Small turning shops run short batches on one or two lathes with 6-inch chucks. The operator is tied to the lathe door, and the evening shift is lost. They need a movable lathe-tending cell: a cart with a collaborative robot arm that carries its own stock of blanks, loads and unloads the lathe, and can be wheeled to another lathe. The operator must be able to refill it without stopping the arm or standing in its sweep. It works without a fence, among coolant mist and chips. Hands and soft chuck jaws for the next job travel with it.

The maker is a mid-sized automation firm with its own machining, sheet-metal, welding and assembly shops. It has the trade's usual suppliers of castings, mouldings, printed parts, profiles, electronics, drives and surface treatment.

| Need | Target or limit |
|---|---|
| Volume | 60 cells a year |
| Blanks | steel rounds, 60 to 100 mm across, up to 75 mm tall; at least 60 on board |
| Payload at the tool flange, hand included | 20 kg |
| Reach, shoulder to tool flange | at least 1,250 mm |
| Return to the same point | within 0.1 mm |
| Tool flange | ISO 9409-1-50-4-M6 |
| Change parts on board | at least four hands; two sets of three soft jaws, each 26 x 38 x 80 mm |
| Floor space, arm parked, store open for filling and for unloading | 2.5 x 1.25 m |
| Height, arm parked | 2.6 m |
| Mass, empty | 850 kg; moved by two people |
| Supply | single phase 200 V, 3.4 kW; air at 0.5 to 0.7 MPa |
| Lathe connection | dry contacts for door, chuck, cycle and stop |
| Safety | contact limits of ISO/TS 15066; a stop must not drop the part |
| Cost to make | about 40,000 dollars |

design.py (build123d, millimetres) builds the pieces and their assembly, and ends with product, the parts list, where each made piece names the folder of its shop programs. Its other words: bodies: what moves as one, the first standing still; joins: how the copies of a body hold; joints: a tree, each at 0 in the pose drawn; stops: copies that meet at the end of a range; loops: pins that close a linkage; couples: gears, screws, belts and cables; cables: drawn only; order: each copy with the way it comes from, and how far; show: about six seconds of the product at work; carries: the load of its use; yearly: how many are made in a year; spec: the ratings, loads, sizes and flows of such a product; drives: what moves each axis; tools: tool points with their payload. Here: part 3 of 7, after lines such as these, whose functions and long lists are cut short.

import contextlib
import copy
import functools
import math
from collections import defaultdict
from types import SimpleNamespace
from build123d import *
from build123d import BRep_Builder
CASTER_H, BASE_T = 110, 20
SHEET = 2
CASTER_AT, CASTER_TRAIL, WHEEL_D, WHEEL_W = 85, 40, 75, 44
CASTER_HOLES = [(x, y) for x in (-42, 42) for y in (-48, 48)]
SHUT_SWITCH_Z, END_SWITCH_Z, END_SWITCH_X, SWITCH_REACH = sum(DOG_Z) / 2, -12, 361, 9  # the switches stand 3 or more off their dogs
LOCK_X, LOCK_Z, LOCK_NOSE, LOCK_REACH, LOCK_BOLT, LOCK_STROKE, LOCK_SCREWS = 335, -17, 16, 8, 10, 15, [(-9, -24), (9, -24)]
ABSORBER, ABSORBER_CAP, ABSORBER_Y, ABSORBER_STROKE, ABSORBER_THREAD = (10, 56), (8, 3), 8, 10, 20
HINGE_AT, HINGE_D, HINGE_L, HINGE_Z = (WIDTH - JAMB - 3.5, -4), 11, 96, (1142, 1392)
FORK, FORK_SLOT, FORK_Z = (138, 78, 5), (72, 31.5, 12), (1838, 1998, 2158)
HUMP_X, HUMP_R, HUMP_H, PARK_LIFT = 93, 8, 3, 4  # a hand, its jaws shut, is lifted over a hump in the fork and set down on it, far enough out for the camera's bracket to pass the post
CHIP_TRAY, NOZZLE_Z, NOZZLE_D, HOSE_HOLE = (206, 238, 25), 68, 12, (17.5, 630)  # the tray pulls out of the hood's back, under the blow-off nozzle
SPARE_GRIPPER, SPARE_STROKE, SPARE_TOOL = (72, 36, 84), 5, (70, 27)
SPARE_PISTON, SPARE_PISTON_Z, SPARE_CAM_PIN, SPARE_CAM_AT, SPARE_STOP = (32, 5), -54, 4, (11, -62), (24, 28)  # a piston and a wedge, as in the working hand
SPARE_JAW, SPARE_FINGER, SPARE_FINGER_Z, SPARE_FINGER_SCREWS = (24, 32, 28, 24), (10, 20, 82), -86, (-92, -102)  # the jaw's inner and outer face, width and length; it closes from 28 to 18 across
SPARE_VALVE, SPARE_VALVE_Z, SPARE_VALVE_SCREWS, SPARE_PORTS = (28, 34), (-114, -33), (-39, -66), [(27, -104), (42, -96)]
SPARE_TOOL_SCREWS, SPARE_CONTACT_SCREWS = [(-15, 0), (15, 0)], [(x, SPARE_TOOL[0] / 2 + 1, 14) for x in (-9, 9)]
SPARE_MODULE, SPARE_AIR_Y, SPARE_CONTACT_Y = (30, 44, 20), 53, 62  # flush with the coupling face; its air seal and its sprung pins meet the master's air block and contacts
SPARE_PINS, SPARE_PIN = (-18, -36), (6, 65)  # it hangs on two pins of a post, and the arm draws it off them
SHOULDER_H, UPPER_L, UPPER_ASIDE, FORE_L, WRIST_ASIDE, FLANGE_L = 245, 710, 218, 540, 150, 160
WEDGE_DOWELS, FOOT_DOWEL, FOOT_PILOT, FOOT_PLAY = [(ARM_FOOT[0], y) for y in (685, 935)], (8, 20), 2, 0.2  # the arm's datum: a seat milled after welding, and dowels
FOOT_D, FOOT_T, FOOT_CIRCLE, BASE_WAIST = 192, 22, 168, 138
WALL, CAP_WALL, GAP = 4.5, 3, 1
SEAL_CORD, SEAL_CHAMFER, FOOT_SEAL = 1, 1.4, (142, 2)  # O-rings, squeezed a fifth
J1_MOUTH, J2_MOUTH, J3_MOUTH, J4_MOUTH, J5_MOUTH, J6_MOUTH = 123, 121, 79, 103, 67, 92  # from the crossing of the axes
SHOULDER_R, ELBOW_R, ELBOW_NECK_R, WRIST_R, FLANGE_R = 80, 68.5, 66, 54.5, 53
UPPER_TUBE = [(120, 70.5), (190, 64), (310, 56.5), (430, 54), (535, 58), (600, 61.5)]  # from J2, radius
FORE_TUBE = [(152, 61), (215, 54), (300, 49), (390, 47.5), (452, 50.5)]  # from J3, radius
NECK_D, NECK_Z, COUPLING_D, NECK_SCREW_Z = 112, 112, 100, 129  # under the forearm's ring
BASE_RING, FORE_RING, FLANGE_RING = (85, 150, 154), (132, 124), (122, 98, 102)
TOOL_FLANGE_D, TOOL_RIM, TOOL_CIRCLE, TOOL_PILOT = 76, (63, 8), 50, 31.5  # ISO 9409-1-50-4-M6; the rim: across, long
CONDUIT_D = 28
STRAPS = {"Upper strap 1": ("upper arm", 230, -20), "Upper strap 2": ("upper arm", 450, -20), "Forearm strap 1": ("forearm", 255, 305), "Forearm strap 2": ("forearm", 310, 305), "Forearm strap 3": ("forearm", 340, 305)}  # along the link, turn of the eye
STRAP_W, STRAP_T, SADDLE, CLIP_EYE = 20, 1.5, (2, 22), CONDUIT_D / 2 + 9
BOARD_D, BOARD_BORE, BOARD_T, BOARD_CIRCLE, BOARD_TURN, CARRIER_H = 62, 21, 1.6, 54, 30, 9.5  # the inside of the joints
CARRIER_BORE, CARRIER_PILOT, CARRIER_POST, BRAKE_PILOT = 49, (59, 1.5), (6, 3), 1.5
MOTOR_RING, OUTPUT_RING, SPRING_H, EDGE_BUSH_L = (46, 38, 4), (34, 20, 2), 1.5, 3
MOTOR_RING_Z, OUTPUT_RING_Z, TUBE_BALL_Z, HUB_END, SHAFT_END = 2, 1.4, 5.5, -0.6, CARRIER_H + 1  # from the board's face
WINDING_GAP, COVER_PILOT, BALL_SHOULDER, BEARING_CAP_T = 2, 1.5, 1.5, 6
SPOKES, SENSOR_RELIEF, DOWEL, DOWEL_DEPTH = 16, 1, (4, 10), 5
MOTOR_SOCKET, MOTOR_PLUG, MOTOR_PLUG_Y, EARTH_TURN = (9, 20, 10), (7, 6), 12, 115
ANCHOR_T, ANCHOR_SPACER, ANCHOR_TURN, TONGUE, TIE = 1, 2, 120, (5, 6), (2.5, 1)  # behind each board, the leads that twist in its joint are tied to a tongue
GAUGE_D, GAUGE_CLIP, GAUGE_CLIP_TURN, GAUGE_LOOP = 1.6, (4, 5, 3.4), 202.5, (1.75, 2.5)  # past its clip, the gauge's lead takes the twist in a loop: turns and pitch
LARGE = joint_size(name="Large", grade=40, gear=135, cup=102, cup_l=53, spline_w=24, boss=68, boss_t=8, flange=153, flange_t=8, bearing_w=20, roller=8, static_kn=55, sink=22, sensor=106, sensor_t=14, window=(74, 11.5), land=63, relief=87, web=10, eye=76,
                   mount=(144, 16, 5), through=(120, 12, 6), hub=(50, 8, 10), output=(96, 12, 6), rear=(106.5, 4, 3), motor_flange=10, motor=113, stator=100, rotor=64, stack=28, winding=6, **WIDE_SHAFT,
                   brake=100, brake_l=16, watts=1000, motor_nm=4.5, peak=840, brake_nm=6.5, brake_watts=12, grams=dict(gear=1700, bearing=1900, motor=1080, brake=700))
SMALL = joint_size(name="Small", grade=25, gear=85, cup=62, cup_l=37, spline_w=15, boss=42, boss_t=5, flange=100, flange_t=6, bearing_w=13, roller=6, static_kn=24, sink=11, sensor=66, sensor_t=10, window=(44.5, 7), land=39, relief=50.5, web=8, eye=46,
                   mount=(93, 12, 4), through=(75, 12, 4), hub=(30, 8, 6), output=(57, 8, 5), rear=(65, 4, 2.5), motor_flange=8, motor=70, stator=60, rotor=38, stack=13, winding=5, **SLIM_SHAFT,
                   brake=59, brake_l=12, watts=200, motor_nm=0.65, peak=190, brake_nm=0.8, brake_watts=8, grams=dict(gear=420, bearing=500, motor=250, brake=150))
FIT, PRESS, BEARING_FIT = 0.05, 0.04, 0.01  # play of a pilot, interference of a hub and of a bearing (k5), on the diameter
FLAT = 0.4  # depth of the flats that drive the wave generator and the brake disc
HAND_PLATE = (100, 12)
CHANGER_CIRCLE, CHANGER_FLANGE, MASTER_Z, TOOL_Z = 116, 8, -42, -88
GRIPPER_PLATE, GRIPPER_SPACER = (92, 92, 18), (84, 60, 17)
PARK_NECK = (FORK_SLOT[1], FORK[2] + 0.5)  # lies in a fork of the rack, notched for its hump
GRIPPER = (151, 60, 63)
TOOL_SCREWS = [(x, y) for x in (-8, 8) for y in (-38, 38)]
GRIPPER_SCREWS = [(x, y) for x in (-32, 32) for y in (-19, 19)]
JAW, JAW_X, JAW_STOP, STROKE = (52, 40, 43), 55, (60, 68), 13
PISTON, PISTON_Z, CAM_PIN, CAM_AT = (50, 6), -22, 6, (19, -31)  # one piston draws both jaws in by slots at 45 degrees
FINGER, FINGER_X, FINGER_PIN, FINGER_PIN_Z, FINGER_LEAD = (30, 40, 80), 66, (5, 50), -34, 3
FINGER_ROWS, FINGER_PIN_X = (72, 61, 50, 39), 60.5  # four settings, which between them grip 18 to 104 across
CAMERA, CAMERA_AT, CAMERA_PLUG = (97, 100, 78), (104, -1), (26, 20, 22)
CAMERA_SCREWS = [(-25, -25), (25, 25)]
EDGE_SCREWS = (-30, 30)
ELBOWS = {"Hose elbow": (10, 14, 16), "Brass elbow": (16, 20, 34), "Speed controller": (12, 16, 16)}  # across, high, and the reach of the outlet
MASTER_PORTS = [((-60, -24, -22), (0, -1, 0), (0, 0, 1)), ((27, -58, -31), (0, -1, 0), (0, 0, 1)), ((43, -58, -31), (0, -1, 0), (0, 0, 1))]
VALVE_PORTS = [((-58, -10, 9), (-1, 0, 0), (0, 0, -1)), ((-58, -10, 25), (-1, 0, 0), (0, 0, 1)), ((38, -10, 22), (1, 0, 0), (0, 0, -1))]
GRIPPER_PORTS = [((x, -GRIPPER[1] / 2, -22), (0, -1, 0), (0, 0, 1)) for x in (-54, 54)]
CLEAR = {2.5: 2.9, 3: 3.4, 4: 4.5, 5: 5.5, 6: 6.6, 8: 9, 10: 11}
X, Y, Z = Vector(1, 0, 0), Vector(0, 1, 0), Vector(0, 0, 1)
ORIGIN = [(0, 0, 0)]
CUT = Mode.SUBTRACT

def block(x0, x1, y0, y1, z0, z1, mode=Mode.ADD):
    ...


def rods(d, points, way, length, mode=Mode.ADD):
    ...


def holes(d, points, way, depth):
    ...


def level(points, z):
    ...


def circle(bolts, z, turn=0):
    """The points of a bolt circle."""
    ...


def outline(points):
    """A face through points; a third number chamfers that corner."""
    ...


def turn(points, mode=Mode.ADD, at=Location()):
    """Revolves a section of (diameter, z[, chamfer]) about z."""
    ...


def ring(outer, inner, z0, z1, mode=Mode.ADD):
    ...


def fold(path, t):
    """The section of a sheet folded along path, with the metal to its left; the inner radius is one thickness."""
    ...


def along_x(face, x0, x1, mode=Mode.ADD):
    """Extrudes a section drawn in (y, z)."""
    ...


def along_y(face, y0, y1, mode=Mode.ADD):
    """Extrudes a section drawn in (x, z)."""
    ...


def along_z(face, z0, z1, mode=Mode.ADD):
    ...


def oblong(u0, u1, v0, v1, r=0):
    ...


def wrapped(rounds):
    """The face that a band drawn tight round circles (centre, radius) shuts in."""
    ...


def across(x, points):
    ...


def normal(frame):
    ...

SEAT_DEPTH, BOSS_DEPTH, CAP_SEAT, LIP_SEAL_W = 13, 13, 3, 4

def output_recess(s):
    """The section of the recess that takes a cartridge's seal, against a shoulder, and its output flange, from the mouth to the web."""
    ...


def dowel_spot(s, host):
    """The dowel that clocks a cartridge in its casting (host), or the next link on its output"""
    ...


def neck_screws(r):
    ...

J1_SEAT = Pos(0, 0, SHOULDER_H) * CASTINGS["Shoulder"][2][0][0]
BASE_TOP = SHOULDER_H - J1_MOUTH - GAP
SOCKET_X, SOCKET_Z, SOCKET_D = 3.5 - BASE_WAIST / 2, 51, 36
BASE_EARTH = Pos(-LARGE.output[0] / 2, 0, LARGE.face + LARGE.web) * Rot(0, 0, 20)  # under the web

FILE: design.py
def base_section():
    z = lambda level: J1_SEAT.position.Z - level
    skirt = BASE_RING[1]
    inside = [(p[0], z(p[1]), *p[2:]) for p in output_recess(LARGE)]
    web, seal, rebate = z(LARGE.face + LARGE.web), FOOT_SEAL[0] + 2 * FOOT_SEAL[1], 0.8 * FOOT_SEAL[1]
    return [(FOOT_D, 0), (FOOT_D, FOOT_T, 3), (BASE_WAIST + 4, FOOT_T), (BASE_WAIST + 2, FOOT_T + 4), (BASE_WAIST + 2, FOOT_T + 7), (BASE_WAIST, FOOT_T + 8), (BASE_WAIST, 55), (BASE_WAIST + 4, 68), (BASE_RING[2], BASE_RING[0] - 3), (BASE_RING[2], BASE_RING[0]), (skirt, BASE_RING[0]), (skirt, BASE_TOP),
            *inside, (LARGE.eye, web), (BASE_WAIST - 16, web, 3), (BASE_WAIST - 16, FOOT_T), (BASE_WAIST, rebate), (seal, rebate), (seal, 0)]


def make_arm_base():
    with BuildPart() as part:
        turn(base_section())
        holes(CLEAR[10], circle((FOOT_CIRCLE, 4), 0, 45), Z, FOOT_T)
        holes(CLEAR[6], [(J1_SEAT * Pos(p)).position for p in circle(LARGE.output, LARGE.face, 15)], -Z, LARGE.web)
        holes(DOWEL[0], [(J1_SEAT * Pos(dowel_spot(LARGE, False))).position], -Z, LARGE.web)
        holes(3, [(J1_SEAT * BASE_EARTH).position], Z, LARGE.web)
        holes(FOOT_DOWEL[0], [(0, FOOT_CIRCLE / 2, 0)], Z, FOOT_DOWEL[1] / 2 + 2)
        holes(SOCKET_D + 6, [(SOCKET_X, 0, SOCKET_Z)], -X, 12)
        holes(SOCKET_D, [(SOCKET_X, 0, SOCKET_Z)], X, 14)  # M36 x 1.5
    return part.part


def make_base_socket():
    """The harness socket in the back of the foot, with its plug."""
    with BuildPart() as part:
        turn([(0, -9), (SOCKET_D, -9), (SOCKET_D, 0), (SOCKET_D + 5, 0), (SOCKET_D + 5, 14), (SOCKET_D - 2, 14), (SOCKET_D - 2, 42, 4), (0, 42)])
    return part.part


def make_base_ring():
    z, bore, d = BASE_RING
    with BuildPart() as part:
        turn([(bore + 0.4, z), (d, z), (2 * SHOULDER_R, BASE_TOP), (bore + 0.4, BASE_TOP)])
    return part.part


def make_forearm_ring_half():
    z0, z1, bore = J4_MOUTH + GAP, FORE_TUBE[0][0] - 0.3, NECK_D + 0.4
    with BuildPart() as part:
        turn([(bore, z0), (FORE_RING[0], z0), (FORE_RING[1] - 1, z1), (bore, z1), (bore, z1 - 10), (FORE_RING[1] - 5, z1 - 13), (FORE_RING[0] - 8, z0 + 13), (bore, z0 + 10)])
        split(bisect_by=Plane.YZ.offset(0.1))
    return part.part


def make_forearm_coupling():
    s, z = SMALL, J4_MOUTH - SMALL.sink
    end = s.face + 12
    with BuildPart() as part:
        turn([*output_recess(s), (s.eye, end), (COUPLING_D, end, 0.5), (COUPLING_D, NECK_Z - z), (NECK_D, NECK_Z - z), (NECK_D, s.sink + GAP)])
        holes(CLEAR[s.output[2]], circle(s.output, s.face, 22.5), Z, 12)
        holes(DOWEL[0], [dowel_spot(s, False)], Z, DOWEL_DEPTH + 2)
        for at in neck_screws(COUPLING_D / 2):
            turn([(0, 1), (5, 1), (5, -13), (0, -13)], CUT, Pos(0, 0, -z) * at)
    return part.part


TOOL_FACE = FLANGE_L - J6_MOUTH + SMALL.sink


def make_tool_flange():
    s, step = SMALL, FLANGE_RING[0] - J6_MOUTH + SMALL.sink
    with BuildPart() as part:
        turn([*output_recess(s)[:-1], (20, s.face), (20, TOOL_FACE - 8), (TOOL_PILOT, TOOL_FACE - 8), (TOOL_PILOT, TOOL_FACE, 0.5), (TOOL_RIM[0], TOOL_FACE, 1), (TOOL_RIM[0], TOOL_FACE - TOOL_RIM[1]), (TOOL_FLANGE_D, TOOL_FACE - TOOL_RIM[1], 0.5), (TOOL_FLANGE_D, step), (FLANGE_RING[1], step, 0.5), (FLANGE_RING[1], s.sink + GAP)])
        holes(s.eye, [(0, 0, s.face)], Z, 7)  # room for the strain gauge and its lead
        holes(CLEAR[s.output[2]], circle(s.output, s.face, 22.5), Z, 60)
        holes(DOWEL[0], [dowel_spot(s, False)], Z, DOWEL_DEPTH + 2)
        holes(10, circle(s.output, TOOL_FACE, 22.5), -Z, TOOL_FACE - s.face - 22)
        holes(6, circle((TOOL_CIRCLE, 4), TOOL_FACE, 45), -Z, 15)
        holes(6, [(TOOL_CIRCLE / 2, 0, TOOL_FACE)], -Z, 10)  # pin hole, H7
    return part.part


def make_flange_ring():
    z, bore, d = FLANGE_RING
    with BuildPart() as part:
        turn([(bore + 0.4, J6_MOUTH + GAP), (2 * FLANGE_R, J6_MOUTH + GAP), (d, z), (bore + 0.4, z)])
    return part.part


def link_radius(link, z):
    """The radius of the upper arm or forearm, z from its joint: the same parabolic spans as in its loft."""
    tube = UPPER_TUBE if link == "upper arm" else FORE_TUBE
    spots = []
    for k in range(1, len(tube) - 1):
        a, b, c = (Vector(p) for p in tube[k - 1:k + 2])
        a, c = a if k == 1 and link == "forearm" else (a + b) / 2, (b + c) / 2
        spots += [a * (1 - t) ** 2 + b * (2 * t * (1 - t)) + c * t ** 2 for t in (i / 200 for i in range(201))]
    return min(spots, key=lambda p: abs(p.X - z)).Y


def strap_radii(name):
    link, z, _ = STRAPS[name]
    return [link_radius(link, z + way * STRAP_W / 2) + 0.05 for way in (-1, 1)]


def clip_seat(name):
    """Where the conduit's clip stands on the link."""
    a, b = strap_radii(name)
    return Pos((a + b) / 2, 0) * Rot(0, math.degrees(math.atan2(b - a, STRAP_W)), 0)


def strap_loop(r, t):
    """Round the link and over the clip's saddle."""
    corner = Vector(r + SADDLE[0] + t + 0.02, SADDLE[1] / 2 + t / 4)
    touch = (corner.normalized() * (r + t)).rotate(Axis.Z, math.degrees(math.acos((r + t) / corner.length)))
    other = lambda p: Vector(p.X, -p.Y)
    return Face(Wire([*Wire.make_polygon([other(touch), other(corner), corner, touch], close=False).edges(), Edge.make_three_point_arc(touch, (-r - t, 0), other(touch))]))


def make_strap(name):
    with BuildPart() as part:
        for t, mode in ((STRAP_T, Mode.ADD), (0, CUT)):
            loft([Pos(0, 0, way * STRAP_W / 2) * strap_loop(r, t) for r, way in zip(strap_radii(name), (-1, 1))], ruled=True, mode=mode)
    return part.part


def make_conduit_clip():
    half = STRAP_W / 2 + 2.5
    with BuildPart() as part:
        block(0, CLIP_EYE, -SADDLE[1] / 2, SADDLE[1] / 2, -half, half)
        rods(CONDUIT_D + 9, [(CLIP_EYE, 0, -8)], Z, 16)
        block(CLIP_EYE, CLIP_EYE + CONDUIT_D / 2 + 13, -5, 5, -6, 6)
        block(SADDLE[0], SADDLE[0] + STRAP_T + 0.5, -20, 20, 2 - half, half - 2, CUT)
        holes(CONDUIT_D + 2, [(CLIP_EYE, 0, -half)], Z, 2 * half)
    return part.part


# ================================================================ arm: the joint cartridges
def make_gear_housing(s):
    z = s.gear_z + s.spline_w
    with BuildPart() as part:
        turn([(s.cup + 2, z - 2), (s.pilot - FIT, z - 2, 0.3), (s.pilot - FIT, z), (s.gear, z, 0.5), (s.gear, 0), (s.flange, 0, 0.3), (s.flange, s.flange_t, 0.3), (s.pilot - FIT, s.flange_t), (s.pilot - FIT, s.flange_t + 1.5, 0.3), (s.cup + 2, s.flange_t + 1.5)])
        holes(CLEAR[s.through[2]], circle(s.through, z), Z, s.flange_t - z)
        holes(CLEAR[s.mount[2]], circle(s.mount, 0, 180 / s.mount[1]), Z, s.flange_t)
        holes(DOWEL[0], [dowel_spot(s, True)], Z, s.flange_t)
    return part.part


def earth_seat(s):
    """On the motor's housing, beside its socket: z stands out of the wall, and x points to the board."""
    way = X.rotate(Axis.Z, EARTH_TURN)
    return Plane(way * (s.motor / 2) + Z * (s.stack_z - s.stack - 4), x_dir=-Z, z_dir=way).location


def make_motor_housing(s):
    z, bore, outer = s.gear_z, s.stator + 0.05, s.ball[1]
    with BuildPart() as part:
        turn([(outer, z - 1, 0.5), (s.cup + 2, z - 1), (s.cup + 2, z + 2), (s.pilot - FIT, z + 2, 0.3), (s.pilot - FIT, z), (s.gear - 1, z, 0.5), (s.gear - 1, z - s.motor_flange, 0.5), (s.motor, z - s.motor_flange), (s.motor, s.cover_z, 0.3),
              (bore, s.cover_z, 0.3), (bore, s.stack_z), (s.stator - 3, s.stack_z), (s.stator - 3, s.front_z), (outer - 4, s.front_z), (outer - 4, s.ball_z), (outer, s.ball_z)])
        holes(s.through[2], circle(s.through, z), -Z, s.motor_flange)
        holes(s.cap[2], circle(s.cap, z - 1, 45), -Z, z - s.front_z)
        holes(s.rear[2], circle(s.rear, s.cover_z, 45), Z, 9)
        holes(3, [earth_seat(s).position], -normal(earth_seat(s)), (s.motor - s.stator) / 2 + 1)
    return part.part


def make_bearing_cap(s):
    """Clamps the front bearing's outer ring, which fixes the motor's shaft both ways, and holds the seal that keeps the gear's grease from the motor."""
    outer, seal, top = s.ball[1], s.cap_seal, BEARING_CAP_T - 1
    with BuildPart() as part:
        turn([(outer + FIT, -0.9, 0.3), (s.cap[0] + 6, -0.9, 0.3), (s.cap[0] + 6, top, 0.3), (seal[1], top, 0.4), (seal[1], top - seal[2]), (outer - 3.5, top - seal[2]), (outer - 3.5, 0), (outer + FIT, 0)])
        holes(CLEAR[s.cap[2]], circle(s.cap, top, 45), -Z, BEARING_CAP_T)
    return part.part


def make_shaft_seal(d, outer, w):
    """Its lip looks toward +z."""
    with BuildPart() as part:
        turn([(outer + 0.2, 0), (outer + 0.2, w), (outer - 1.6, w), (outer - 1.6, 1), (d + 2.4, 1), (d + 1.2, w - 0.8), (d - 0.4, w - 0.8), (d - 0.4, w - 1.4), (d + 1.2, 0)])
    return part.part


def lead_hole(s):
    """Where the motor's leads leave through the cover and the brake."""
    return [(0, s.stator / 2 - 6.5)]


def brake_bore(s):
    """The bore of the brake, and the recess that centres it on the motor's cover."""
    return s.ball[0] + 9, s.ball[0] + 19


def make_motor_cover(s):
    outer, top, (bore, recess), end = s.ball[1], s.rear_z + s.ball[2], brake_bore(s), s.brake_z - BRAKE_PILOT
    with BuildPart() as part:
        turn([(outer - 4, s.brake_z), (bore, s.brake_z), (bore, end), (recess - FIT, end, 0.3), (recess - FIT, s.brake_z), (s.motor, s.brake_z, 0.3), (s.motor, s.cover_z), (s.stator, s.cover_z), (s.stator, s.cover_z + COVER_PILOT, 0.3),
              (outer + 6, s.cover_z + COVER_PILOT), (outer + 6, top), (outer, top, 0.5), (outer, s.rear_z - SPRING_H), (outer - 4, s.rear_z - SPRING_H)])
        holes(CLEAR[s.rear[2]], circle(s.rear, s.brake_z, 45), Z, 4)
        holes(6.6, level(lead_hole(s), s.brake_z), Z, 6)
    return part.part


def flats(s):
    """The flats' distance from the axis, and where each begins and ends along it."""
    return (s.ball[0] - 1) / 2 - FLAT, [(s.gear_z + 2, s.wave_top + 3.5), (s.board_z + SHAFT_END, s.brake_z - 2)]


def hub_flat(s, z0, z1):
    """The flat side of a hub's bore."""
    x = flats(s)[0]
    half = math.sqrt((x + FLAT) ** 2 - x ** 2) + 0.5
    block(x, x + FLAT + 1, -half, half, z0, z1)


def make_motor_shaft(s, grooved=True):
    d, bore, rear = s.ball[0], s.shaft_bore, s.rear_z + s.ball[2]
    front, end, collar = s.gear_z - 0.3, s.board_z + SHAFT_END, s.stack_z + 1
    neck, tip, journal = s.wave_top + 3.5, s.seal_z + s.tip_seal[2] - 0.5, d + BEARING_FIT
    with BuildPart() as part:
        turn([(bore, tip), (s.tip_seal[0], tip, 0.5), (s.tip_seal[0], neck), (d - 1, neck, 0.2), (d - 1, front), (journal, front, 0.2), (journal, s.ball_z), (d + 2.5, s.ball_z), (d + 2.5, collar + 3), (s.rotor_seat + 4, collar + 3), (s.rotor_seat + 4, collar),
              (s.rotor_seat, collar), (s.rotor_seat, collar - s.stack - 2, 0.3), (d + 2.5, collar - s.stack - 2), (d + 2.5, rear), (journal, rear), (journal, s.brake_z - 1, 0.2), (d - 1, s.brake_z - 1), (d - 1, end, 0.3), (bore, end)])
        if grooved:
            ring(d, s.circlip[0], s.wave_top, s.wave_top + s.circlip[1], CUT)  # DIN 471
        x, spans = flats(s)
        for z0, z1 in spans:
            block(x, d, -d, d, z0, z1, CUT)
    return part.part


def sensor_windows(s, z):
    return circle((s.window[0], SPOKES), z, 180 / SPOKES)


def make_torque_sensor(s):
    """A flexure: spokes between the drilled windows carry the joint's torque from the hub to the rim. The bearing touches only the hub, the next link only the rim.
    Its spigot centres the output bearing and the flexspline."""
    z, end, bore, spigot = s.sensor_z, s.seal_z + s.tip_seal[2], s.tube[0] + FIT, s.tip_seal[1] - 0.02
    bush, land = s.gauge_z - EDGE_BUSH_L, s.tube[1] + 0.6
    with BuildPart() as part:
        turn([(bore, end, 0.5), (spigot, end, 0.5), (spigot, z), (s.land, z), (s.land, z + 1.5), (s.sensor, z + 1.5, 0.3), (s.sensor, s.face, 0.5), (s.relief, s.face), (s.relief, s.gauge_z),
              (bore, s.gauge_z, 0.3), (bore, bush), (land, bush), (land, bush - 1), (bore, bush - 1)])
        holes(s.hub[2], circle(s.hub, z), Z, s.sensor_t)
        holes(s.output[2], circle(s.output, z, 180 / s.output[1]), Z, s.sensor_t)
        holes(DOWEL[0], [dowel_spot(s, False)], -Z, s.sensor_t)
        holes(s.window[1], sensor_windows(s, z), Z, s.sensor_t)
    return part.part


def tube_ends(s):
    return s.board_z + HUB_END + EDGE_BUSH_L + 0.5, s.gauge_z - EDGE_BUSH_L - 1


def make_cable_tube(s):
    with BuildPart() as part:
        ring(*s.tube, *tube_ends(s))
    return part.part


def make_edge_bush(s):
    """One at each end of the tube keeps the twisting leads off its edge."""
    d, bore = s.tube
    with BuildPart() as part:
        turn([(bore - 0.2, -EDGE_BUSH_L, 0.3), (d, -EDGE_BUSH_L, 0.3), (d, 0), (d + 2, 0), (d + 2, 1), (bore - 0.2, 1, 0.7)])
    return part.part


def make_tube_hub(s):
    """Carries the tube's rear bearing and the output's encoder ring; z from the board's face."""
    bore, spigot, journal = s.tube[0] + FIT, OUTPUT_RING[1] - FIT, s.tube_ball[0] + BEARING_FIT
    back, end = OUTPUT_RING_Z + OUTPUT_RING[2], TUBE_BALL_Z + s.tube_ball[2]
    with BuildPart() as part:
        turn([(bore, HUB_END, 0.2), (spigot, HUB_END, 0.2), (spigot, back), (OUTPUT_RING[0], back), (OUTPUT_RING[0], back + 1.5), (journal + 1.8, back + 1.5), (journal + 1.8, TUBE_BALL_Z), (journal, TUBE_BALL_Z), (journal, end, 0.2), (bore, end, 0.2)])
    return part.part


def make_encoder_hub(s):
    """On the end of the motor's shaft: the tube's bearing floats in it, and its steel sleeve shields one encoder ring from the other."""
    bore, hub, sleeve, back = s.ball[0] - 1 + 0.02, s.ball[0] + 8, MOTOR_RING[1] - FIT, MOTOR_RING_Z + MOTOR_RING[2]
    floor, end = TUBE_BALL_Z + s.tube_ball[2] + 0.5, SHAFT_END + 4.5
    with BuildPart() as part:
        turn([(OUTPUT_RING[0] + 1.5, MOTOR_RING_Z), (sleeve, MOTOR_RING_Z, 0.3), (sleeve, back), (MOTOR_RING[0], back), (MOTOR_RING[0], CARRIER_H - 1, 0.3), (hub, CARRIER_H - 1), (hub, end, 0.3), (bore, end, 0.3), (bore, floor),
              (s.tube_ball[1], floor), (s.tube_ball[1], TUBE_BALL_Z, 0.3), (OUTPUT_RING[0] + 1.5, TUBE_BALL_Z)])
    return part.part


def make_board_carrier(milled=True):
    """Its skirt centres it on the brake; the board lies on its three posts, which set the encoders' gaps."""
    (pilot, skirt), (wide, high) = CARRIER_PILOT, CARRIER_POST
    with BuildPart() as part:
        turn([(CARRIER_BORE, -CARRIER_H), (BOARD_D, -CARRIER_H), (BOARD_D, skirt), (pilot + FIT, skirt, 0.3), (pilot + FIT, 0), (CARRIER_BORE, 0, 0.3)])
        if milled:
            with BuildSketch(Plane.XY.offset(-CARRIER_H)):
                Circle(BOARD_D)
                with PolarLocations(BOARD_CIRCLE / 2, 3, BOARD_TURN):
                    Rectangle(2 * wide, wide, mode=CUT)
            extrude(amount=high, mode=CUT)
            holes(CLEAR[2.5], circle((BOARD_CIRCLE, 3), 0, BOARD_TURN), -Z, CARRIER_H)
    return part.part


ANCHOR_SCREWS = [p[:2] for p in circle((BOARD_CIRCLE, 3), 0, BOARD_TURN)[:2]]


def tongue_y(s):
    """The face of the anchor's tongue, just inside the cable tube's bore."""
    return s.tube[1] / 2 - 0.7


def make_lead_anchor(s):
    """A strip under two of the board's screws; the tongue's head keeps the tie on."""
    (x, y), (wide, high), face = ANCHOR_SCREWS[0], TONGUE, tongue_y(s)
    with BuildPart() as part:
        along_z(oblong(-x - 3, x + 3, y - 3, y + 3, 2.5), -ANCHOR_T, 0)
        along_x(fold([(y, 0), (face, 0), (face, -high)], ANCHOR_T), -wide / 2, wide / 2)
        block(-wide / 2 - 1, wide / 2 + 1, face, face + ANCHOR_T, -high, -2 * ANCHOR_T - TIE[0] - 0.3)
        holes(CLEAR[2.5], level(ANCHOR_SCREWS, 0), -Z, ANCHOR_T)
    return part.part


def make_cable_tie(axis):
    """Drawn tight round the anchor's tongue and the leads of this joint."""
    (wide, t), face, top = TIE, tongue_y(AXES[axis][0]), -2 * ANCHOR_T - 0.1
    held = [(x, y, d / 2) for x, y, d in TIED[axis]] + [(way * TONGUE[0] / 2, face + y, 0.02) for way in (-1, 1) for y in (0, ANCHOR_T)]
    with BuildPart() as part:
        for grown, mode in ((t, Mode.ADD), (0, CUT)):
            along_z(wrapped([(Vector(x, y), r + grown) for x, y, r in held]), top - wide, top, mode)
        block(-2, 2, face + ANCHOR_T + t / 2, face + ANCHOR_T + 4, top - wide - 0.5, top + 0.5)
        block(-1, 1, face + ANCHOR_T + t + 0.5, face + ANCHOR_T + 4, top - wide, top, CUT)  # the pawl's window
    return part.part


def make_gauge_clip():
    l, w, h = GAUGE_CLIP
    with BuildPart() as part:
        block(-l / 2, l / 2, -w / 2, w / 2, 0, h)
        holes(GAUGE_D, [(0, -w / 2, h - GAUGE_D)], Y, w)
    return part.part


def make_joint_board():
    """Two separate channels, each with an encoder ring and a torque bridge of its own; its sensors look toward +z."""
    with BuildPart() as part:
        ring(BOARD_D, BOARD_BORE, 0, BOARD_T)
        holes(2.7, circle((BOARD_CIRCLE, 3), 0, BOARD_TURN), Z, BOARD_T)
    return part.part


def make_circular_spline(s):
    z0, z1 = s.gear_z, s.gear_z + s.spline_w
    with BuildPart() as part:
        turn([(s.pilot, z0, 0.4), (s.gear - 1, z0, 0.5), (s.gear - 1, z1, 0.5), (s.pilot, z1, 0.4), (s.pilot, z1 - 2.5), (s.cup + 0.2, z1 - 2.5), (s.cup + 0.2, z0 + 2.5), (s.pilot, z0 + 2.5)])
        holes(CLEAR[s.through[2]], circle(s.through, z0), Z, s.spline_w)
    return part.part


def make_flexspline(s):
    top, bore = s.cup_top, s.tip_seal[1]
    with BuildPart() as part:
        turn([(s.cup - 2, s.gear_z), (s.cup, s.gear_z), (s.cup, top - 1.5, 1), (s.boss, top - 1.5), (s.boss, top), (bore, top), (bore, top - s.boss_t), (s.boss, top - s.boss_t), (s.boss, top - 2.5), (s.cup - 2, top - 2.5, 0.5)])
        holes(CLEAR[s.hub[2]], circle(s.hub, top), -Z, s.boss_t)
    return part.part


def make_wave_generator(s):
    """Its hub is shut in between the front bearing and the circlip, and is ground for the seal."""
    z, z1, bore, d = s.gear_z, s.wave_top, s.ball[0] - 1 - PRESS, s.cup - 2.2
    hub, recess, web = s.cap_seal[0], s.cap[0] + 9, z + BEARING_CAP_T + 2.5
    with BuildPart() as part:
        turn([(bore, z, 0.4), (hub, z, 0.3), (hub, web), (recess, web), (recess, z + 1), (d, z + 1, 0.5), (d, z1, 0.5), (bore, z1)])
        hub_flat(s, z + 3, z1)
    return part.part


def roller_track(s, play):
    d, z, half = s.cup - 4 + play, s.flange_t + s.bearing_w / 2 + 1, round(s.roller / math.sqrt(2), 1)
    return [(d, z - half - play / 4), (d + 2 * half + play / 2, z), (d, z + half + play / 4)]


def make_output_bearing_outer(s):
    z = s.flange_t
    with BuildPart() as part:
        turn([(s.gear, s.bearing_top, 0.5), (s.gear, z, 0.5), (s.pilot, z, 0.4), (s.pilot, z + 2), (s.cup - 3.9, z + 2), *roller_track(s, 0.1), (s.cup - 3.9, s.bearing_top)])
        holes(CLEAR[s.through[2]], circle(s.through, z), Z, s.bearing_w)
    return part.part


def make_output_bearing_inner(s):
    bore = s.tip_seal[1]
    with BuildPart() as part:
        turn([(bore, s.sensor_z, 0.5), (bore, s.cup_top), (s.cup - 4, s.cup_top), *roller_track(s, 0), (s.cup - 4, s.sensor_z, 0.5)])
        holes(CLEAR[s.hub[2]], circle(s.hub, s.cup_top), Z, s.bearing_w)
    return part.part


def make_stator(s):
    z0, z1, bore = s.stack_z - s.stack, s.stack_z, s.rotor + 1
    with BuildPart() as part:
        turn([(bore, z0), (bore + 3, z0), (bore + 3, z0 - s.winding, 1.5), (s.stator - 5, z0 - s.winding, 1.5), (s.stator - 5, z0), (s.stator, z0, 0.4), (s.stator, z1, 0.4), (s.stator - 5, z1), (s.stator - 5, z1 + s.winding, 1.5), (bore + 3, z1 + s.winding, 1.5), (bore + 3, z1), (bore, z1)])
    return part.part


def make_rotor(s):
    z0, z1, bore = s.stack_z - s.stack - 1, s.stack_z + 1, s.rotor_seat + 0.05
    with BuildPart() as part:
        turn([(bore, z0, 0.4), (s.rotor, z0), (s.rotor, z1), (bore, z1, 0.4)])
    return part.part


def ball_track(ball, play):
    d, outer, w = ball
    land = d + 0.32 * (outer - d) + play
    return [(land, 4 * play), (land, w / 4), (land + 2, w / 2), (land, 0.75 * w), (land, w - 4 * play)]


def make_bearing_inner(ball):
    d, outer, w = ball
    with BuildPart() as part:
        turn([(d, 0, 0.4), *ball_track(ball, 0), (d, w, 0.4)])
    return part.part


def make_bearing_outer(ball):
    d, outer, w = ball
    with BuildPart() as part:
        turn([(outer - 3.5, 0.4), (outer - 3.5, 0), (outer, 0, 0.4), (outer, w, 0.4), (outer - 3.5, w), (outer - 3.5, w - 0.4), *ball_track(ball, 0.1)[::-1]])
    return part.part


def make_wave_spring(s):
    """Its envelope as fitted, at half its free height"""
    with BuildPart() as part:
        ring(s.ball[1] - 0.4, s.ball[1] - 4, 0, SPRING_H)
    return part.part


def make_circlip(s):
    groove, width = s.circlip
    with BuildPart() as part:
        ring(groove + 6.5, groove, s.wave_top, s.wave_top + width - 0.1)
        block(0, groove, -1.5, 1.5, s.wave_top, s.wave_top + width, CUT)
    return part.part


def make_o_ring(bore, cord):
    with BuildPart() as part:
        with BuildSketch(Plane.XZ):
            with Locations(((bore + cord) / 2, 0)):
                RegularPolygon(cord / 2, 8, major_radius=False, rotation=22.5)
        revolve(axis=Axis.Z)
    return part.part


def make_flange_plug():
    with BuildPart() as part:
        turn([(0, -10), (20.6, -10, 1), (20.6, 0), (26, 0), (26, 2), (16.6, 2), (16.6, -8), (0, -8)])
    return part.part


def make_brake_body(s):
    z, (bore, recess), disc = s.brake_z, brake_bore(s), min(s.brake - 12, 2 * lead_hole(s)[0][1] - 9)
    floor, (pilot, skirt) = z - BRAKE_PILOT - 0.2, CARRIER_PILOT
    step_down = [(s.brake, s.carrier_z + skirt + 0.5), (pilot, s.carrier_z + skirt + 0.5)] * (s.brake > pilot)
    with BuildPart() as part:
        turn([(bore, floor), (recess, floor), (recess, z, 0.3), (s.motor, z), (s.motor, z - 2), (s.brake, z - 2), *step_down, (pilot, s.carrier_z, 0.3), (bore, s.carrier_z), (bore, z - 6), (disc, z - 6), (disc, z - 3), (bore, z - 3)])
        holes(CLEAR[s.rear[2]], circle(s.rear, z, 45), -Z, 2)
        holes(2.5, circle((BOARD_CIRCLE, 3), s.carrier_z, BOARD_TURN), Z, 7)
        block(-MOTOR_SOCKET[0] / 2 - 0.1, MOTOR_SOCKET[0] / 2 + 0.1, lead_hole(s)[0][1] - 3.6, s.motor, s.carrier_z, z, CUT)
    return part.part


def make_brake_disc(s):
    """Its hub is shut in between the shaft's shoulder and the encoder hub."""
    end = s.board_z + SHAFT_END + 4.5
    z, bore, disc = s.brake_z, s.ball[0] - 1 - PRESS, min(s.brake - 12, 2 * lead_hole(s)[0][1] - 9) - 1
    with BuildPart() as part:
        turn([(bore, z - 1, 0.4), (bore + 7, z - 1), (bore + 7, z - 3.2), (disc, z - 3.2), (disc, z - 5.8), (bore + 7, z - 5.8), (bore + 7, end), (bore, end)])
        hub_flat(s, end, z - 3)
    return part.part


def make_motor_socket():
    """Potted over the leads' hole in the motor's cover; drawn with its plug in it"""
    (w, l, h), (plug, out) = MOTOR_SOCKET, MOTOR_PLUG
    with BuildPart() as part:
        block(-w / 2, w / 2, -3.5, l - 3.5, -h, 0)
        along_z(Pos(0, MOTOR_PLUG_Y) * outline([(-plug / 2, -plug / 2, 2), (plug / 2, -plug / 2), (plug / 2, plug / 2), (-plug / 2, plug / 2)]), -h - out, -h)
    return part.part


def make_motor_encoder_ring(s):
    outer, bore, t = MOTOR_RING
    with BuildPart() as part:
        ring(outer, bore, s.board_z + MOTOR_RING_Z, s.board_z + MOTOR_RING_Z + t)
    return part.part


def make_output_encoder_ring(s):
    outer, bore, t = OUTPUT_RING
    with BuildPart() as part:
        ring(outer, bore, s.board_z + OUTPUT_RING_Z, s.board_z + OUTPUT_RING_Z + t)
    return part.part


def make_strain_gauge(s):
    """The foil lies over the spokes; its two bridges each take four of them, a quarter turn apart, so that tilt cancels."""
    with BuildPart() as part:
        ring(s.relief - 0.6, s.window[0] - s.window[1] - 1.2, s.gauge_z, s.gauge_z + 0.4)
        holes(s.window[1] - 1, sensor_windows(s, s.gauge_z), Z, 1)
    return part.part


def make_lip_seal(s):
    z = s.sink + GAP
    with BuildPart() as part:
        turn([(s.gear + 8.3, z), (s.gear + 8.3, z + LIP_SEAL_W), (s.gear + 5, z + LIP_SEAL_W), (s.gear + 5, z + 1.5), (s.gear + 1, z + 3.5), (s.gear - 0.6, z + 3.5), (s.gear - 0.6, z + 2.5), (s.gear + 4, z)])
    return part.part


# ================================================================ hand
def make_hand_plate():
    side, t = HAND_PLATE
    with BuildPart() as part:
        along_z(oblong(-side / 2, side / 2, -side / 2, side / 2, 6), -t, 0)
        rods(TOOL_PILOT - FIT, [(0, 0, 0)], Z, 4)  # ISO 9409-1-50-4-M6
        holes(CLEAR[6], circle((TOOL_CIRCLE, 4), 0, 45), -Z, t)
        holes(11, circle((TOOL_CIRCLE, 4), -t, 45), Z, 6.5)
        holes(8.5, [(TOOL_CIRCLE / 2, 0, -t)], Z, 2)  # for the pin's head
        holes(6, [(TOOL_CIRCLE / 2, 0, 0), *circle((CHANGER_CIRCLE, 4), 0, 45)], -Z, t)
        for way in (1, -1):
            holes(5, [(x, way * side / 2, -t / 2) for x in EDGE_SCREWS], -Y * way, 13)
    return part.part


def make_gripper_plate():
    (l, w, t), (neck, high) = GRIPPER_PLATE, PARK_NECK
    with BuildPart() as part:
        along_z(oblong(-l / 2, l / 2, -w / 2, w / 2, 6), -t, -high)
        along_z(oblong(-neck / 2, neck / 2, -w / 2, w / 2, FORK_SLOT[2]), -high, 0)
        holes(2 * HUMP_R + 0.4, [(way * (neck / 2 + HUMP_R - HUMP_H), 0, 0) for way in (-1, 1)], -Z, high)
        holes(CLEAR[6], level(TOOL_SCREWS + GRIPPER_SCREWS, 0), -Z, t)
        holes(11, level(GRIPPER_SCREWS, -high), -Z, 6.5)
    return part.part


def make_gripper_spacer():
    l, w, t = GRIPPER_SPACER
    with BuildPart() as part:
        block(-l / 2, l / 2, -w / 2, w / 2, -t, 0)
        holes(CLEAR[6], level(GRIPPER_SCREWS, 0), -Z, t)
    return part.part

CARRIER_SCREWS, FINGER_SCREWS = [(37, 0), (49.5, 0)], [(FINGER_ROWS[0], -11), (FINGER_ROWS[0], 11)]
FINGER_GRIP = 38


def make_jaw_carrier():
    l, w, h = JAW
    with BuildPart() as part:
        along_z(oblong(JAW_X - l / 2, JAW_X + l / 2, -w / 2, w / 2, 2), -h, 0)
        holes(CLEAR[6], level(CARRIER_SCREWS, 0), -Z, h)
        holes(11, level(CARRIER_SCREWS, -h), Z, h - 20)
        holes(6, [(x, y, -h) for x in FINGER_ROWS for _, y in FINGER_SCREWS], Z, 16)
    return part.part


def make_finger(lead_in=True):
    """The two edges of its groove centre a round blank; its screws are reached from its tip."""
    l, w, h = FINGER
    with BuildPart() as part:
        block(FINGER_X - l / 2, FINGER_X + l / 2, -w / 2, w / 2, -h, 0)
        block(0, FINGER_X - l / 2 + 4, -12, 12, -h, 0, CUT)
        if lead_in:
            along_y(outline([(FINGER_X - l / 2, -h), (FINGER_X - l / 2 + FINGER_LEAD, -h), (FINGER_X - l / 2, FINGER_LEAD - h)]), -w, w, CUT)
        holes(CLEAR[6], level(FINGER_SCREWS, 0), -Z, h)
        holes(11, level(FINGER_SCREWS, -h), Z, h - FINGER_GRIP)
        holes(FINGER_PIN[0], [(FINGER_PIN_X, -w / 2, FINGER_PIN_Z)], Y, w)
    return part.part


CAMERA_FIXINGS = [(CAMERA_AT[0] + x, CAMERA_AT[1] + z) for x, z in CAMERA_SCREWS]
EDGE_FIXINGS = [(x, -HAND_PLATE[1] / 2) for x in EDGE_SCREWS]


def make_camera_bracket():
    x0, x1, z = CAMERA_AT[0] - 42, CAMERA_AT[0] + 42, CAMERA_AT[1]
    with BuildPart() as part:
        along_y(outline([(-44, -20, 4), (x0 - 20, -20), (x0, z - 38), (x1, z - 38, 4), (x1, z + 38, 4), (x0, z + 38), (x0 - 20, 8), (-44, 8, 4)]), 0, 5)
        holes(CLEAR[5], [(x, 0, z) for x, z in CAMERA_FIXINGS + EDGE_FIXINGS], Y, 5)
    return part.part


VALVE_SCREWS = [(-20, 18), (20, 18)]


def make_valve_bracket():
    with BuildPart() as part:
        along_x(fold([(0, -14), (0, 36), (-30, 36)], SHEET), -45, 45)
        holes(CLEAR[5], [(x, 0, z) for x, z in VALVE_SCREWS + EDGE_FIXINGS], -Y, SHEET)
    return part.part


# ================================================================ bought units, to their outside sizes
def port_holes(ports):
    for at, way, _ in ports:
        holes(5, [at], -Vector(way), 5)


def make_changer_master():
    """Air drives balls out of its boss into the tool side's groove, and draws them in to let go; they are not drawn"""
    top = -HAND_PLATE[1]
    with BuildPart() as part:
        along_z(oblong(-49, 49, -49, 49, 6), top - CHANGER_FLANGE, top)
        turn([(0, top), (96, top), (96, MASTER_Z, 1), (44, MASTER_Z), (44, MASTER_Z - 18, 2), (0, MASTER_Z - 18)])
        block(-72, -45, -24, 24, MASTER_Z + 2, top - 2)
        rods(12, [(-72, -12, MASTER_Z + 15)], -X, 12)
        along_z(outline([(-16, -58), (50, -58), (50, -48.5), (16, -48.5), (16, -44), (-16, -44)]), MASTER_Z + 1, top - 3)  # its air block
        port_holes(MASTER_PORTS)
        holes(CLEAR[6], circle((CHANGER_CIRCLE, 4), top, 45), -Z, CHANGER_FLANGE)
    return part.part


def make_changer_contacts():
    with BuildPart() as part:
        along_y(outline([(-14, MASTER_Z + 1), (18, MASTER_Z + 1), (18, -18, 4), (-14, -18, 4)]), -66, -58)
        for x in (-7, 2, 11):
            block(x - 2, x + 2, -66, -65, -34, -26, CUT)  # its lamps
    return part.part


def make_changer_plug():
    """The socket and plug of the gripper's sensor, on the tool side's block of contacts."""
    with BuildPart() as part:
        block(-11, 11, -62, -60, MASTER_Z - 27, MASTER_Z - 5)
        rods(14, [(0, -62, MASTER_Z - 16)], -Y, 10)
    return part.part


def changer_socket(top, bottom, d=94):
    """The section of a tool side: the bore for the master's boss, and the groove for its balls."""
    return [(44.05, top, 0.8), (d, top, 1), (d, bottom, 1), (0, bottom), (0, top - 19), (51, top - 19), (51, top - 8), (44.05, top - 8)]


def make_changer_tool_side():
    with BuildPart() as part:
        turn(changer_socket(MASTER_Z, TOOL_Z))
        block(-20, 20, -60, -40, TOOL_Z + 8, MASTER_Z - 2)
        for way in (1, -1):
            rods(10, [(way * 42, -10, TOOL_Z + 12)], X * way, 16)
        holes(6, level(TOOL_SCREWS, TOOL_Z), Z, 14)
    return part.part


def make_gripper_body():
    l, w, h = GRIPPER
    with BuildPart() as part:
        along_y(outline([(-l / 2, -h), (l / 2, -h), (l / 2, -22), (l / 2 - 14, -18), (l / 2 - 18, 0), (18 - l / 2, 0), (14 - l / 2, -18), (-l / 2, -22)]), -w / 2, w / 2)
        block(-l, l, -11, 11, -h, 6 - h, CUT)
        block(-l, l, -16, 16, 6 - h, 18 - h, CUT)
        for way in (1, -1):
            block(way * (JAW_STOP[0] - STROKE), way * JAW_STOP[1], -5.3, 5.3, 18 - h, 23 - h, CUT)
        holes(PISTON[0], [(0, 0, PISTON_Z)], Z, PISTON[1] + STROKE)
        block(-42, 42, -11, 11, 18 - h, PISTON_Z, CUT)
        for way in (1, -1):
            block(-0.4, 0.4, way * w / 2, way * (w / 2 - 0.5), -h, 0, CUT)  # seam of its covers
            holes(7, [(x, way * w / 2, -40) for x in (-60, -20, 20, 60)], -Y * way, 1.5)
        rods(12, [(x, -w / 2, -20) for x in (-37, 37)], -Y, 5)
        port_holes(GRIPPER_PORTS)
        holes(6, level(GRIPPER_SCREWS, 0), -Z, 14)
    return part.part


def make_gripper_jaw():
    x0, x1, z = JAW_X - JAW[0] / 2, JAW_X + JAW[0] / 2, -GRIPPER[2]
    with BuildPart() as part:
        block(x0, x1 - 6, -10.8, 10.8, z - 2, z + 6.05)
        block(x0, x1 - 6, -15.95, 15.95, z + 6.05, z + 17.95)
        block(*JAW_STOP, -5, 5, z + 17.95, z + 22)
        x, high = CAM_AT
        for y in (-10.5, 5.5):
            along_y(outline([(x0, z + 17), (x0 + 10, z + 17), (x0 + 10, high + 5), (x - 5, high + 5), (x - 5, high - 5), (x0, high - 5)]), y, y + 5)
        rods(CAM_PIN, [(x, -6, high)], Y, 12)
        holes(6, level(CARRIER_SCREWS, z - 2), Z, 14)
    return part.part


def make_gripper_piston():
    x, z = CAM_AT
    with BuildPart() as part:
        rods(PISTON[0] - 0.1, [(0, 0, PISTON_Z)], Z, PISTON[1])
        along_y(outline([(-x - 5, PISTON_Z), (x + 5, PISTON_Z), (x + 5, z - 3), (x - STROKE + 3, z - STROKE - 5), (STROKE - x - 3, z - STROKE - 5), (-x - 5, z - 3)]), -5, 5)
        with BuildSketch(Plane.XZ):
            for way in (1, -1):
                with Locations((way * (x - STROKE / 2), z - STROKE / 2)):
                    SlotCenterToCenter(STROKE * math.sqrt(2) + 1, CAM_PIN + 0.05, rotation=way * 45)
        extrude(amount=5, both=True, mode=CUT)
    return part.part


def make_camera():
    l, w, h = CAMERA
    with BuildPart() as part:
        along_y(oblong(-l / 2, l / 2, -h / 2, h / 2, 4), -w / 2, w / 2)
        turn([(0, -h / 2), (46, -h / 2), (46, -h / 2 - 3), (38, -h / 2 - 3), (38, -h / 2 - 1), (0, -h / 2 - 1)])
        rods(14, [(*CAMERA_PLUG[:2], h / 2)], Z, CAMERA_PLUG[2])  # M12 socket with its plug
        holes(5, [(x, w / 2, z) for x, z in CAMERA_SCREWS], -Y, 10)
    return part.part


def make_hand_valve():
    with BuildPart() as part:
        block(-38, 38, -19, 0, 2, 32)
        block(-18, 38, -30, -19, 4, 32)
        rods(14, [(-29, -19, 22)], -Y, 14)  # the coils' plug
        rods(11, [(-38, y, z) for (x, y, z), *_ in VALVE_PORTS if x < 0], -X, 20)
        port_holes(VALVE_PORTS)
        holes(5, [(x, 0, z) for x, z in VALVE_SCREWS], -Y, 10)
    return part.part


def make_valve_lid():
    with BuildPart() as part:
        block(-6, 33, -34, -30, 9, 30)
        block(23, 28, -34, -32, 17, 22, CUT)  # the button that works it by hand
    return part.part


def make_elbow_fitting(name):
    """A push-in elbow on a stud M5; its outlet looks along x."""
    side, high, reach = ELBOWS[name]
    with BuildPart() as part:
        along_z(outline([(u * side / 2, v * side / 2, side / 5) for u, v in ((-1, -1), (1, -1), (1, 1), (-1, 1))]), 0, high)
        rods(5, ORIGIN, -Z, 4)
        rods(side - 1, [(0, 0, high - side / 2)], X, reach)
    return part.part


def make_spare_gripper():
    (l, w, h), (bore, thick) = SPARE_GRIPPER, SPARE_PISTON
    with BuildPart() as part:
        along_z(outline([(u * l / 2, v * w / 2, 3) for u, v in ((-1, -1), (1, -1), (1, 1), (-1, 1))]), -h, 0)
        block(-l, l, -5, 5, -h, 4 - h, CUT)
        block(-l, l, -9, 9, 4 - h, 11 - h, CUT)
        for way in (1, -1):
            block(way * (SPARE_STOP[0] - SPARE_STROKE), way * SPARE_STOP[1], -3.3, 3.3, 11 - h, 15 - h, CUT)
            block(way * (l / 2 - 2), way * l, -9, -6, 20 - h, 0, CUT)  # slots for position switches
            block(way * (l / 2 - 0.5), way * l, -w, w, 15 - h, 16 - h, CUT)  # seam of its guide
        holes(bore, [(0, 0, SPARE_PISTON_Z)], Z, thick + SPARE_STROKE)
        block(-17, 17, -8.5, 8.5, 11 - h, SPARE_PISTON_Z, CUT)
        holes(SPARE_PIN[0] + 0.1, [(-l / 2, 0, z) for z in SPARE_PINS], X, l)
        holes(5, level(SPARE_TOOL_SCREWS, 0), -Z, 10)
        holes(4, [(0, w / 2, z) for z in SPARE_VALVE_SCREWS], -Y, 8)
    return part.part


def make_spare_jaw():
    (inner, outer, w, long), (x, high), z = SPARE_JAW, SPARE_CAM_AT, -SPARE_GRIPPER[2]
    with BuildPart() as part:
        block(x - 4, outer, -4.8, 4.8, z - 1, z + 4.05)
        block(x - 4, outer, -8.95, 8.95, z + 4.05, z + 10.95)
        block(*SPARE_STOP, -3, 3, z + 10.95, z + 14)
        block(x - 4, x + 4, -8, -3.3, z + 10.95, high + 4)
        rods(SPARE_CAM_PIN, [(x, -4, high)], Y, 7)
        along_x(outline([(-w / 2, z - long, 5), (w / 2, z - long, 5), (w / 2, z - 0.5), (-w / 2, z - 0.5)]), inner, outer)
        holes(CLEAR[4], [(inner, 0, at) for at in SPARE_FINGER_SCREWS], X, outer - inner)
    return part.part


def make_spare_piston():
    (x, z), top = SPARE_CAM_AT, SPARE_PISTON_Z
    with BuildPart() as part:
        rods(SPARE_PISTON[0] - 0.1, [(0, 0, top)], Z, SPARE_PISTON[1])
        along_y(outline([(-x - 4, top), (x + 4, top), (x + 4, z - SPARE_STROKE - 4, 7), (-x - 4, z - SPARE_STROKE - 4, 7)]), -3, 3)
        with BuildSketch(Plane.XZ):
            for way in (1, -1):
                with Locations((way * (x - SPARE_STROKE / 2), z - SPARE_STROKE / 2)):
                    SlotCenterToCenter(SPARE_STROKE * math.sqrt(2) + 1, SPARE_CAM_PIN + 0.05, rotation=way * 45)
        extrude(amount=3, both=True, mode=CUT)
    return part.part


def make_spare_valve():
    (w, h), (z0, z1), y = SPARE_VALVE, SPARE_VALVE_Z, SPARE_GRIPPER[1] / 2
    with BuildPart() as part:
        along_x(outline([(y, z0), (y + h, z0, 8), (y + h, z1, 2), (y, z1)]), -w / 2, w / 2)
        block(-w, w, y + h - 5, y + h, -88, -74, CUT)  # between its coil and its body
        holes(CLEAR[4], [(0, y, z) for z in SPARE_VALVE_SCREWS], Y, h)
        holes(5, across(w / 2, SPARE_PORTS), -X, 5)
    return part.part


def make_spare_changer_side():
    d, t = SPARE_TOOL
    with BuildPart() as part:
        turn(changer_socket(t, 0, d))
        block(-15, 15, d / 2 - 5, d / 2 + 1, 0, t - 9)
        holes(CLEAR[5], level(SPARE_TOOL_SCREWS, 0), Z, t)
        holes(10, level(SPARE_TOOL_SCREWS, 2.5), Z, 6)
        holes(3, SPARE_CONTACT_SCREWS, -Y, 9)
    return part.part


def make_spare_contacts():
    """The tool plate's block of 24 V contacts, with its air passage and its plug. The seal and the pins are drawn as the master presses them"""
    (w, l, h), y, face = SPARE_MODULE, SPARE_TOOL[0] / 2 + 1, SPARE_TOOL[1]
    with BuildPart() as part:
        along_x(outline([(y, face - h), (y + l, face - h, 4), (y + l, face, 4), (y, face)]), -w / 2, w / 2)
        block(-9, 9, y + 20, y + 42, face - h - 11, face - h)
        rods(3, [(x, SPARE_CONTACT_Y, face) for x in (-11, -2, 7)], Z, 1)
        rods(7, [(0, SPARE_AIR_Y, face)], Z, 1)
        holes(3, [(0, SPARE_AIR_Y, face + 1)], -Z, h + 1)
        rods(8, [(0, SPARE_AIR_Y - 2, face - h)], -Z, 6)  # push-in fitting
        holes(CLEAR[3], SPARE_CONTACT_SCREWS, Y, 4)
        holes(6.5, [(x, y + l, z) for x, _, z in SPARE_CONTACT_SCREWS], -Y, l - 4)
    return part.part


def make_caster_plate():
    with BuildPart() as part:
        along_z(oblong(-54, 54, -60, 60, 10), -6, 0)
        turn([(0, -6), (70, -6), (70, -12), (20, -12), (20, -20), (34, -20), (34, -24), (0, -24)])
        holes(CLEAR[8], level(CASTER_HOLES, 0), -Z, 6)
    return part.part


AXLE_Z = WHEEL_D / 2 - CASTER_H


def make_caster_fork():
    half = WHEEL_W / 2
    with BuildPart() as part:
        along_y(outline([(-32, -12.05), (34, -12.05), (CASTER_TRAIL + 14, AXLE_Z, 6), (CASTER_TRAIL + 8, AXLE_Z - 14, 3), (CASTER_TRAIL - 10, AXLE_Z - 14, 3), (-32, -30)]), -half - 6, half + 6)
        block(-18, 90, -half - 0.5, half + 0.5, -CASTER_H, -19.95, CUT)
        turn([(0, -24.5), (30, -24.5), (30, -60), (48, -60), (48, -72), (14, -72), (14, 16 - CASTER_H), (52, 12 - CASTER_H), (52, -CASTER_H), (0, -CASTER_H)], at=Pos(-28, 0))  # the levelling pad, wound down; its screw and handwheel are drawn as one with it
        holes(20.1, [(0, 0, 0)], -Z, 30)
        rods(14, [(CASTER_TRAIL, -half - 9, AXLE_Z)], Y, WHEEL_W + 18)
    return part.part


def make_caster_wheel():
    with BuildPart() as part:
        turn([(14.1, -WHEEL_W / 2), (WHEEL_D, -WHEEL_W / 2, 4), (WHEEL_D, WHEEL_W / 2, 4), (14.1, WHEEL_W / 2)])
    return part.part


def make_proximity_switch():
    with BuildPart() as part:
        rods(12, [(0, 0, -SWITCH_REACH)], Z, 45)
        with BuildSketch():
            RegularPolygon(8.5, 6, major_radius=False)
        extrude(amount=4)
    return part.part


LOCK_L, LOCK_CONTACT = 55, (0, 19)


def make_drawer_lock():
    with BuildPart() as part:
        along_z(oblong(-15, 15, -31, 15, 3), 0, 4)
        turn([(0, -LOCK_REACH), (LOCK_NOSE, -LOCK_REACH, 0.5), (LOCK_NOSE, 0), (30, 0), (30, LOCK_L, 1), (0, LOCK_L)])
        block(-7, 7, 12, LOCK_CONTACT[1] + 5, LOCK_L - 25, LOCK_L)  # the contact that the shot bolt closes
        turn([(0, -LOCK_REACH), (LOCK_BOLT + 0.1, -LOCK_REACH), (LOCK_BOLT + 0.1, 4), (16.1, 4), (16.1, 10 + LOCK_STROKE), (4.1, 10 + LOCK_STROKE), (4.1, LOCK_L), (0, LOCK_L)], CUT)
        holes(CLEAR[4], level(LOCK_SCREWS, 0), Z, 4)
    return part.part


def make_lock_bolt():
    """Its knob frees the drawer by hand, behind the service panel."""
    tip = -1 - LOCK_REACH - LOCK_STROKE
    with BuildPart() as part:
        turn([(0, tip), (LOCK_BOLT, tip, 0.5), (LOCK_BOLT, 4), (16, 4), (16, 10), (4, 10), (4, LOCK_L + 8), (16, LOCK_L + 8), (16, LOCK_L + 13, 1), (0, LOCK_L + 13)])
    return part.part


def make_shock_absorber():
    """Its cap runs into the dog's bore, and the dog's face ends the stroke. Drawn in one piece, its rod out"""
    (d, length), (cap, high) = ABSORBER, ABSORBER_CAP
    with BuildPart() as part:
        turn([(0, -length), (d, -length, 0.5), (d, 0, 0.5), (3, 0), (3, ABSORBER_STROKE), (cap, ABSORBER_STROKE), (cap, ABSORBER_STROKE + high, 0.5), (0, ABSORBER_STROKE + high)])
        block(-d, d, -0.6, 0.6, -length, 1.5 - length, CUT)
    return part.part


def make_blow_nozzle():
    """Its elbow takes the hose from +x."""
    with BuildPart() as part:
        turn([(0, -28), (6, -28), (10, -18), (10, -12), (NOZZLE_D, -12, 0.5), (NOZZLE_D, 0), (18, 0), (18, 18, 1), (0, 18)])
        rods(12, [(0, 0, 11)], X, 20)
        holes(2, [(0, 0, -28)], Z, 40)
        holes(4, [(20, 0, 11)], -X, 21)
    return part.part


def make_tray_knob():
    with BuildPart() as part:
        turn([(0, 0), (10, 0), (10, 10), (20, 13), (20, 18, 2), (0, 18)])
        holes(5, ORIGIN, Z, 9)
    return part.part


def make_hinge_pin_leaf():
    with BuildPart() as part:
        turn([(0, -HINGE_L / 2), (HINGE_D, -HINGE_L / 2, 1), (HINGE_D, 0), (6, 0), (6, 24, 1), (0, 24)])
        block(0.5, 3.5, 0, 22, 4 - HINGE_L / 2, -1)
    return part.part


def make_hinge_eye_leaf():
    with BuildPart() as part:
        rods(HINGE_D, [(0, 0, 0)], Z, HINGE_L / 2)
        block(-3.5, -0.5, 0, 22, 1, HINGE_L / 2 - 4)
        holes(6.1, [(0, 0, 0)], Z, 26)
    return part.part
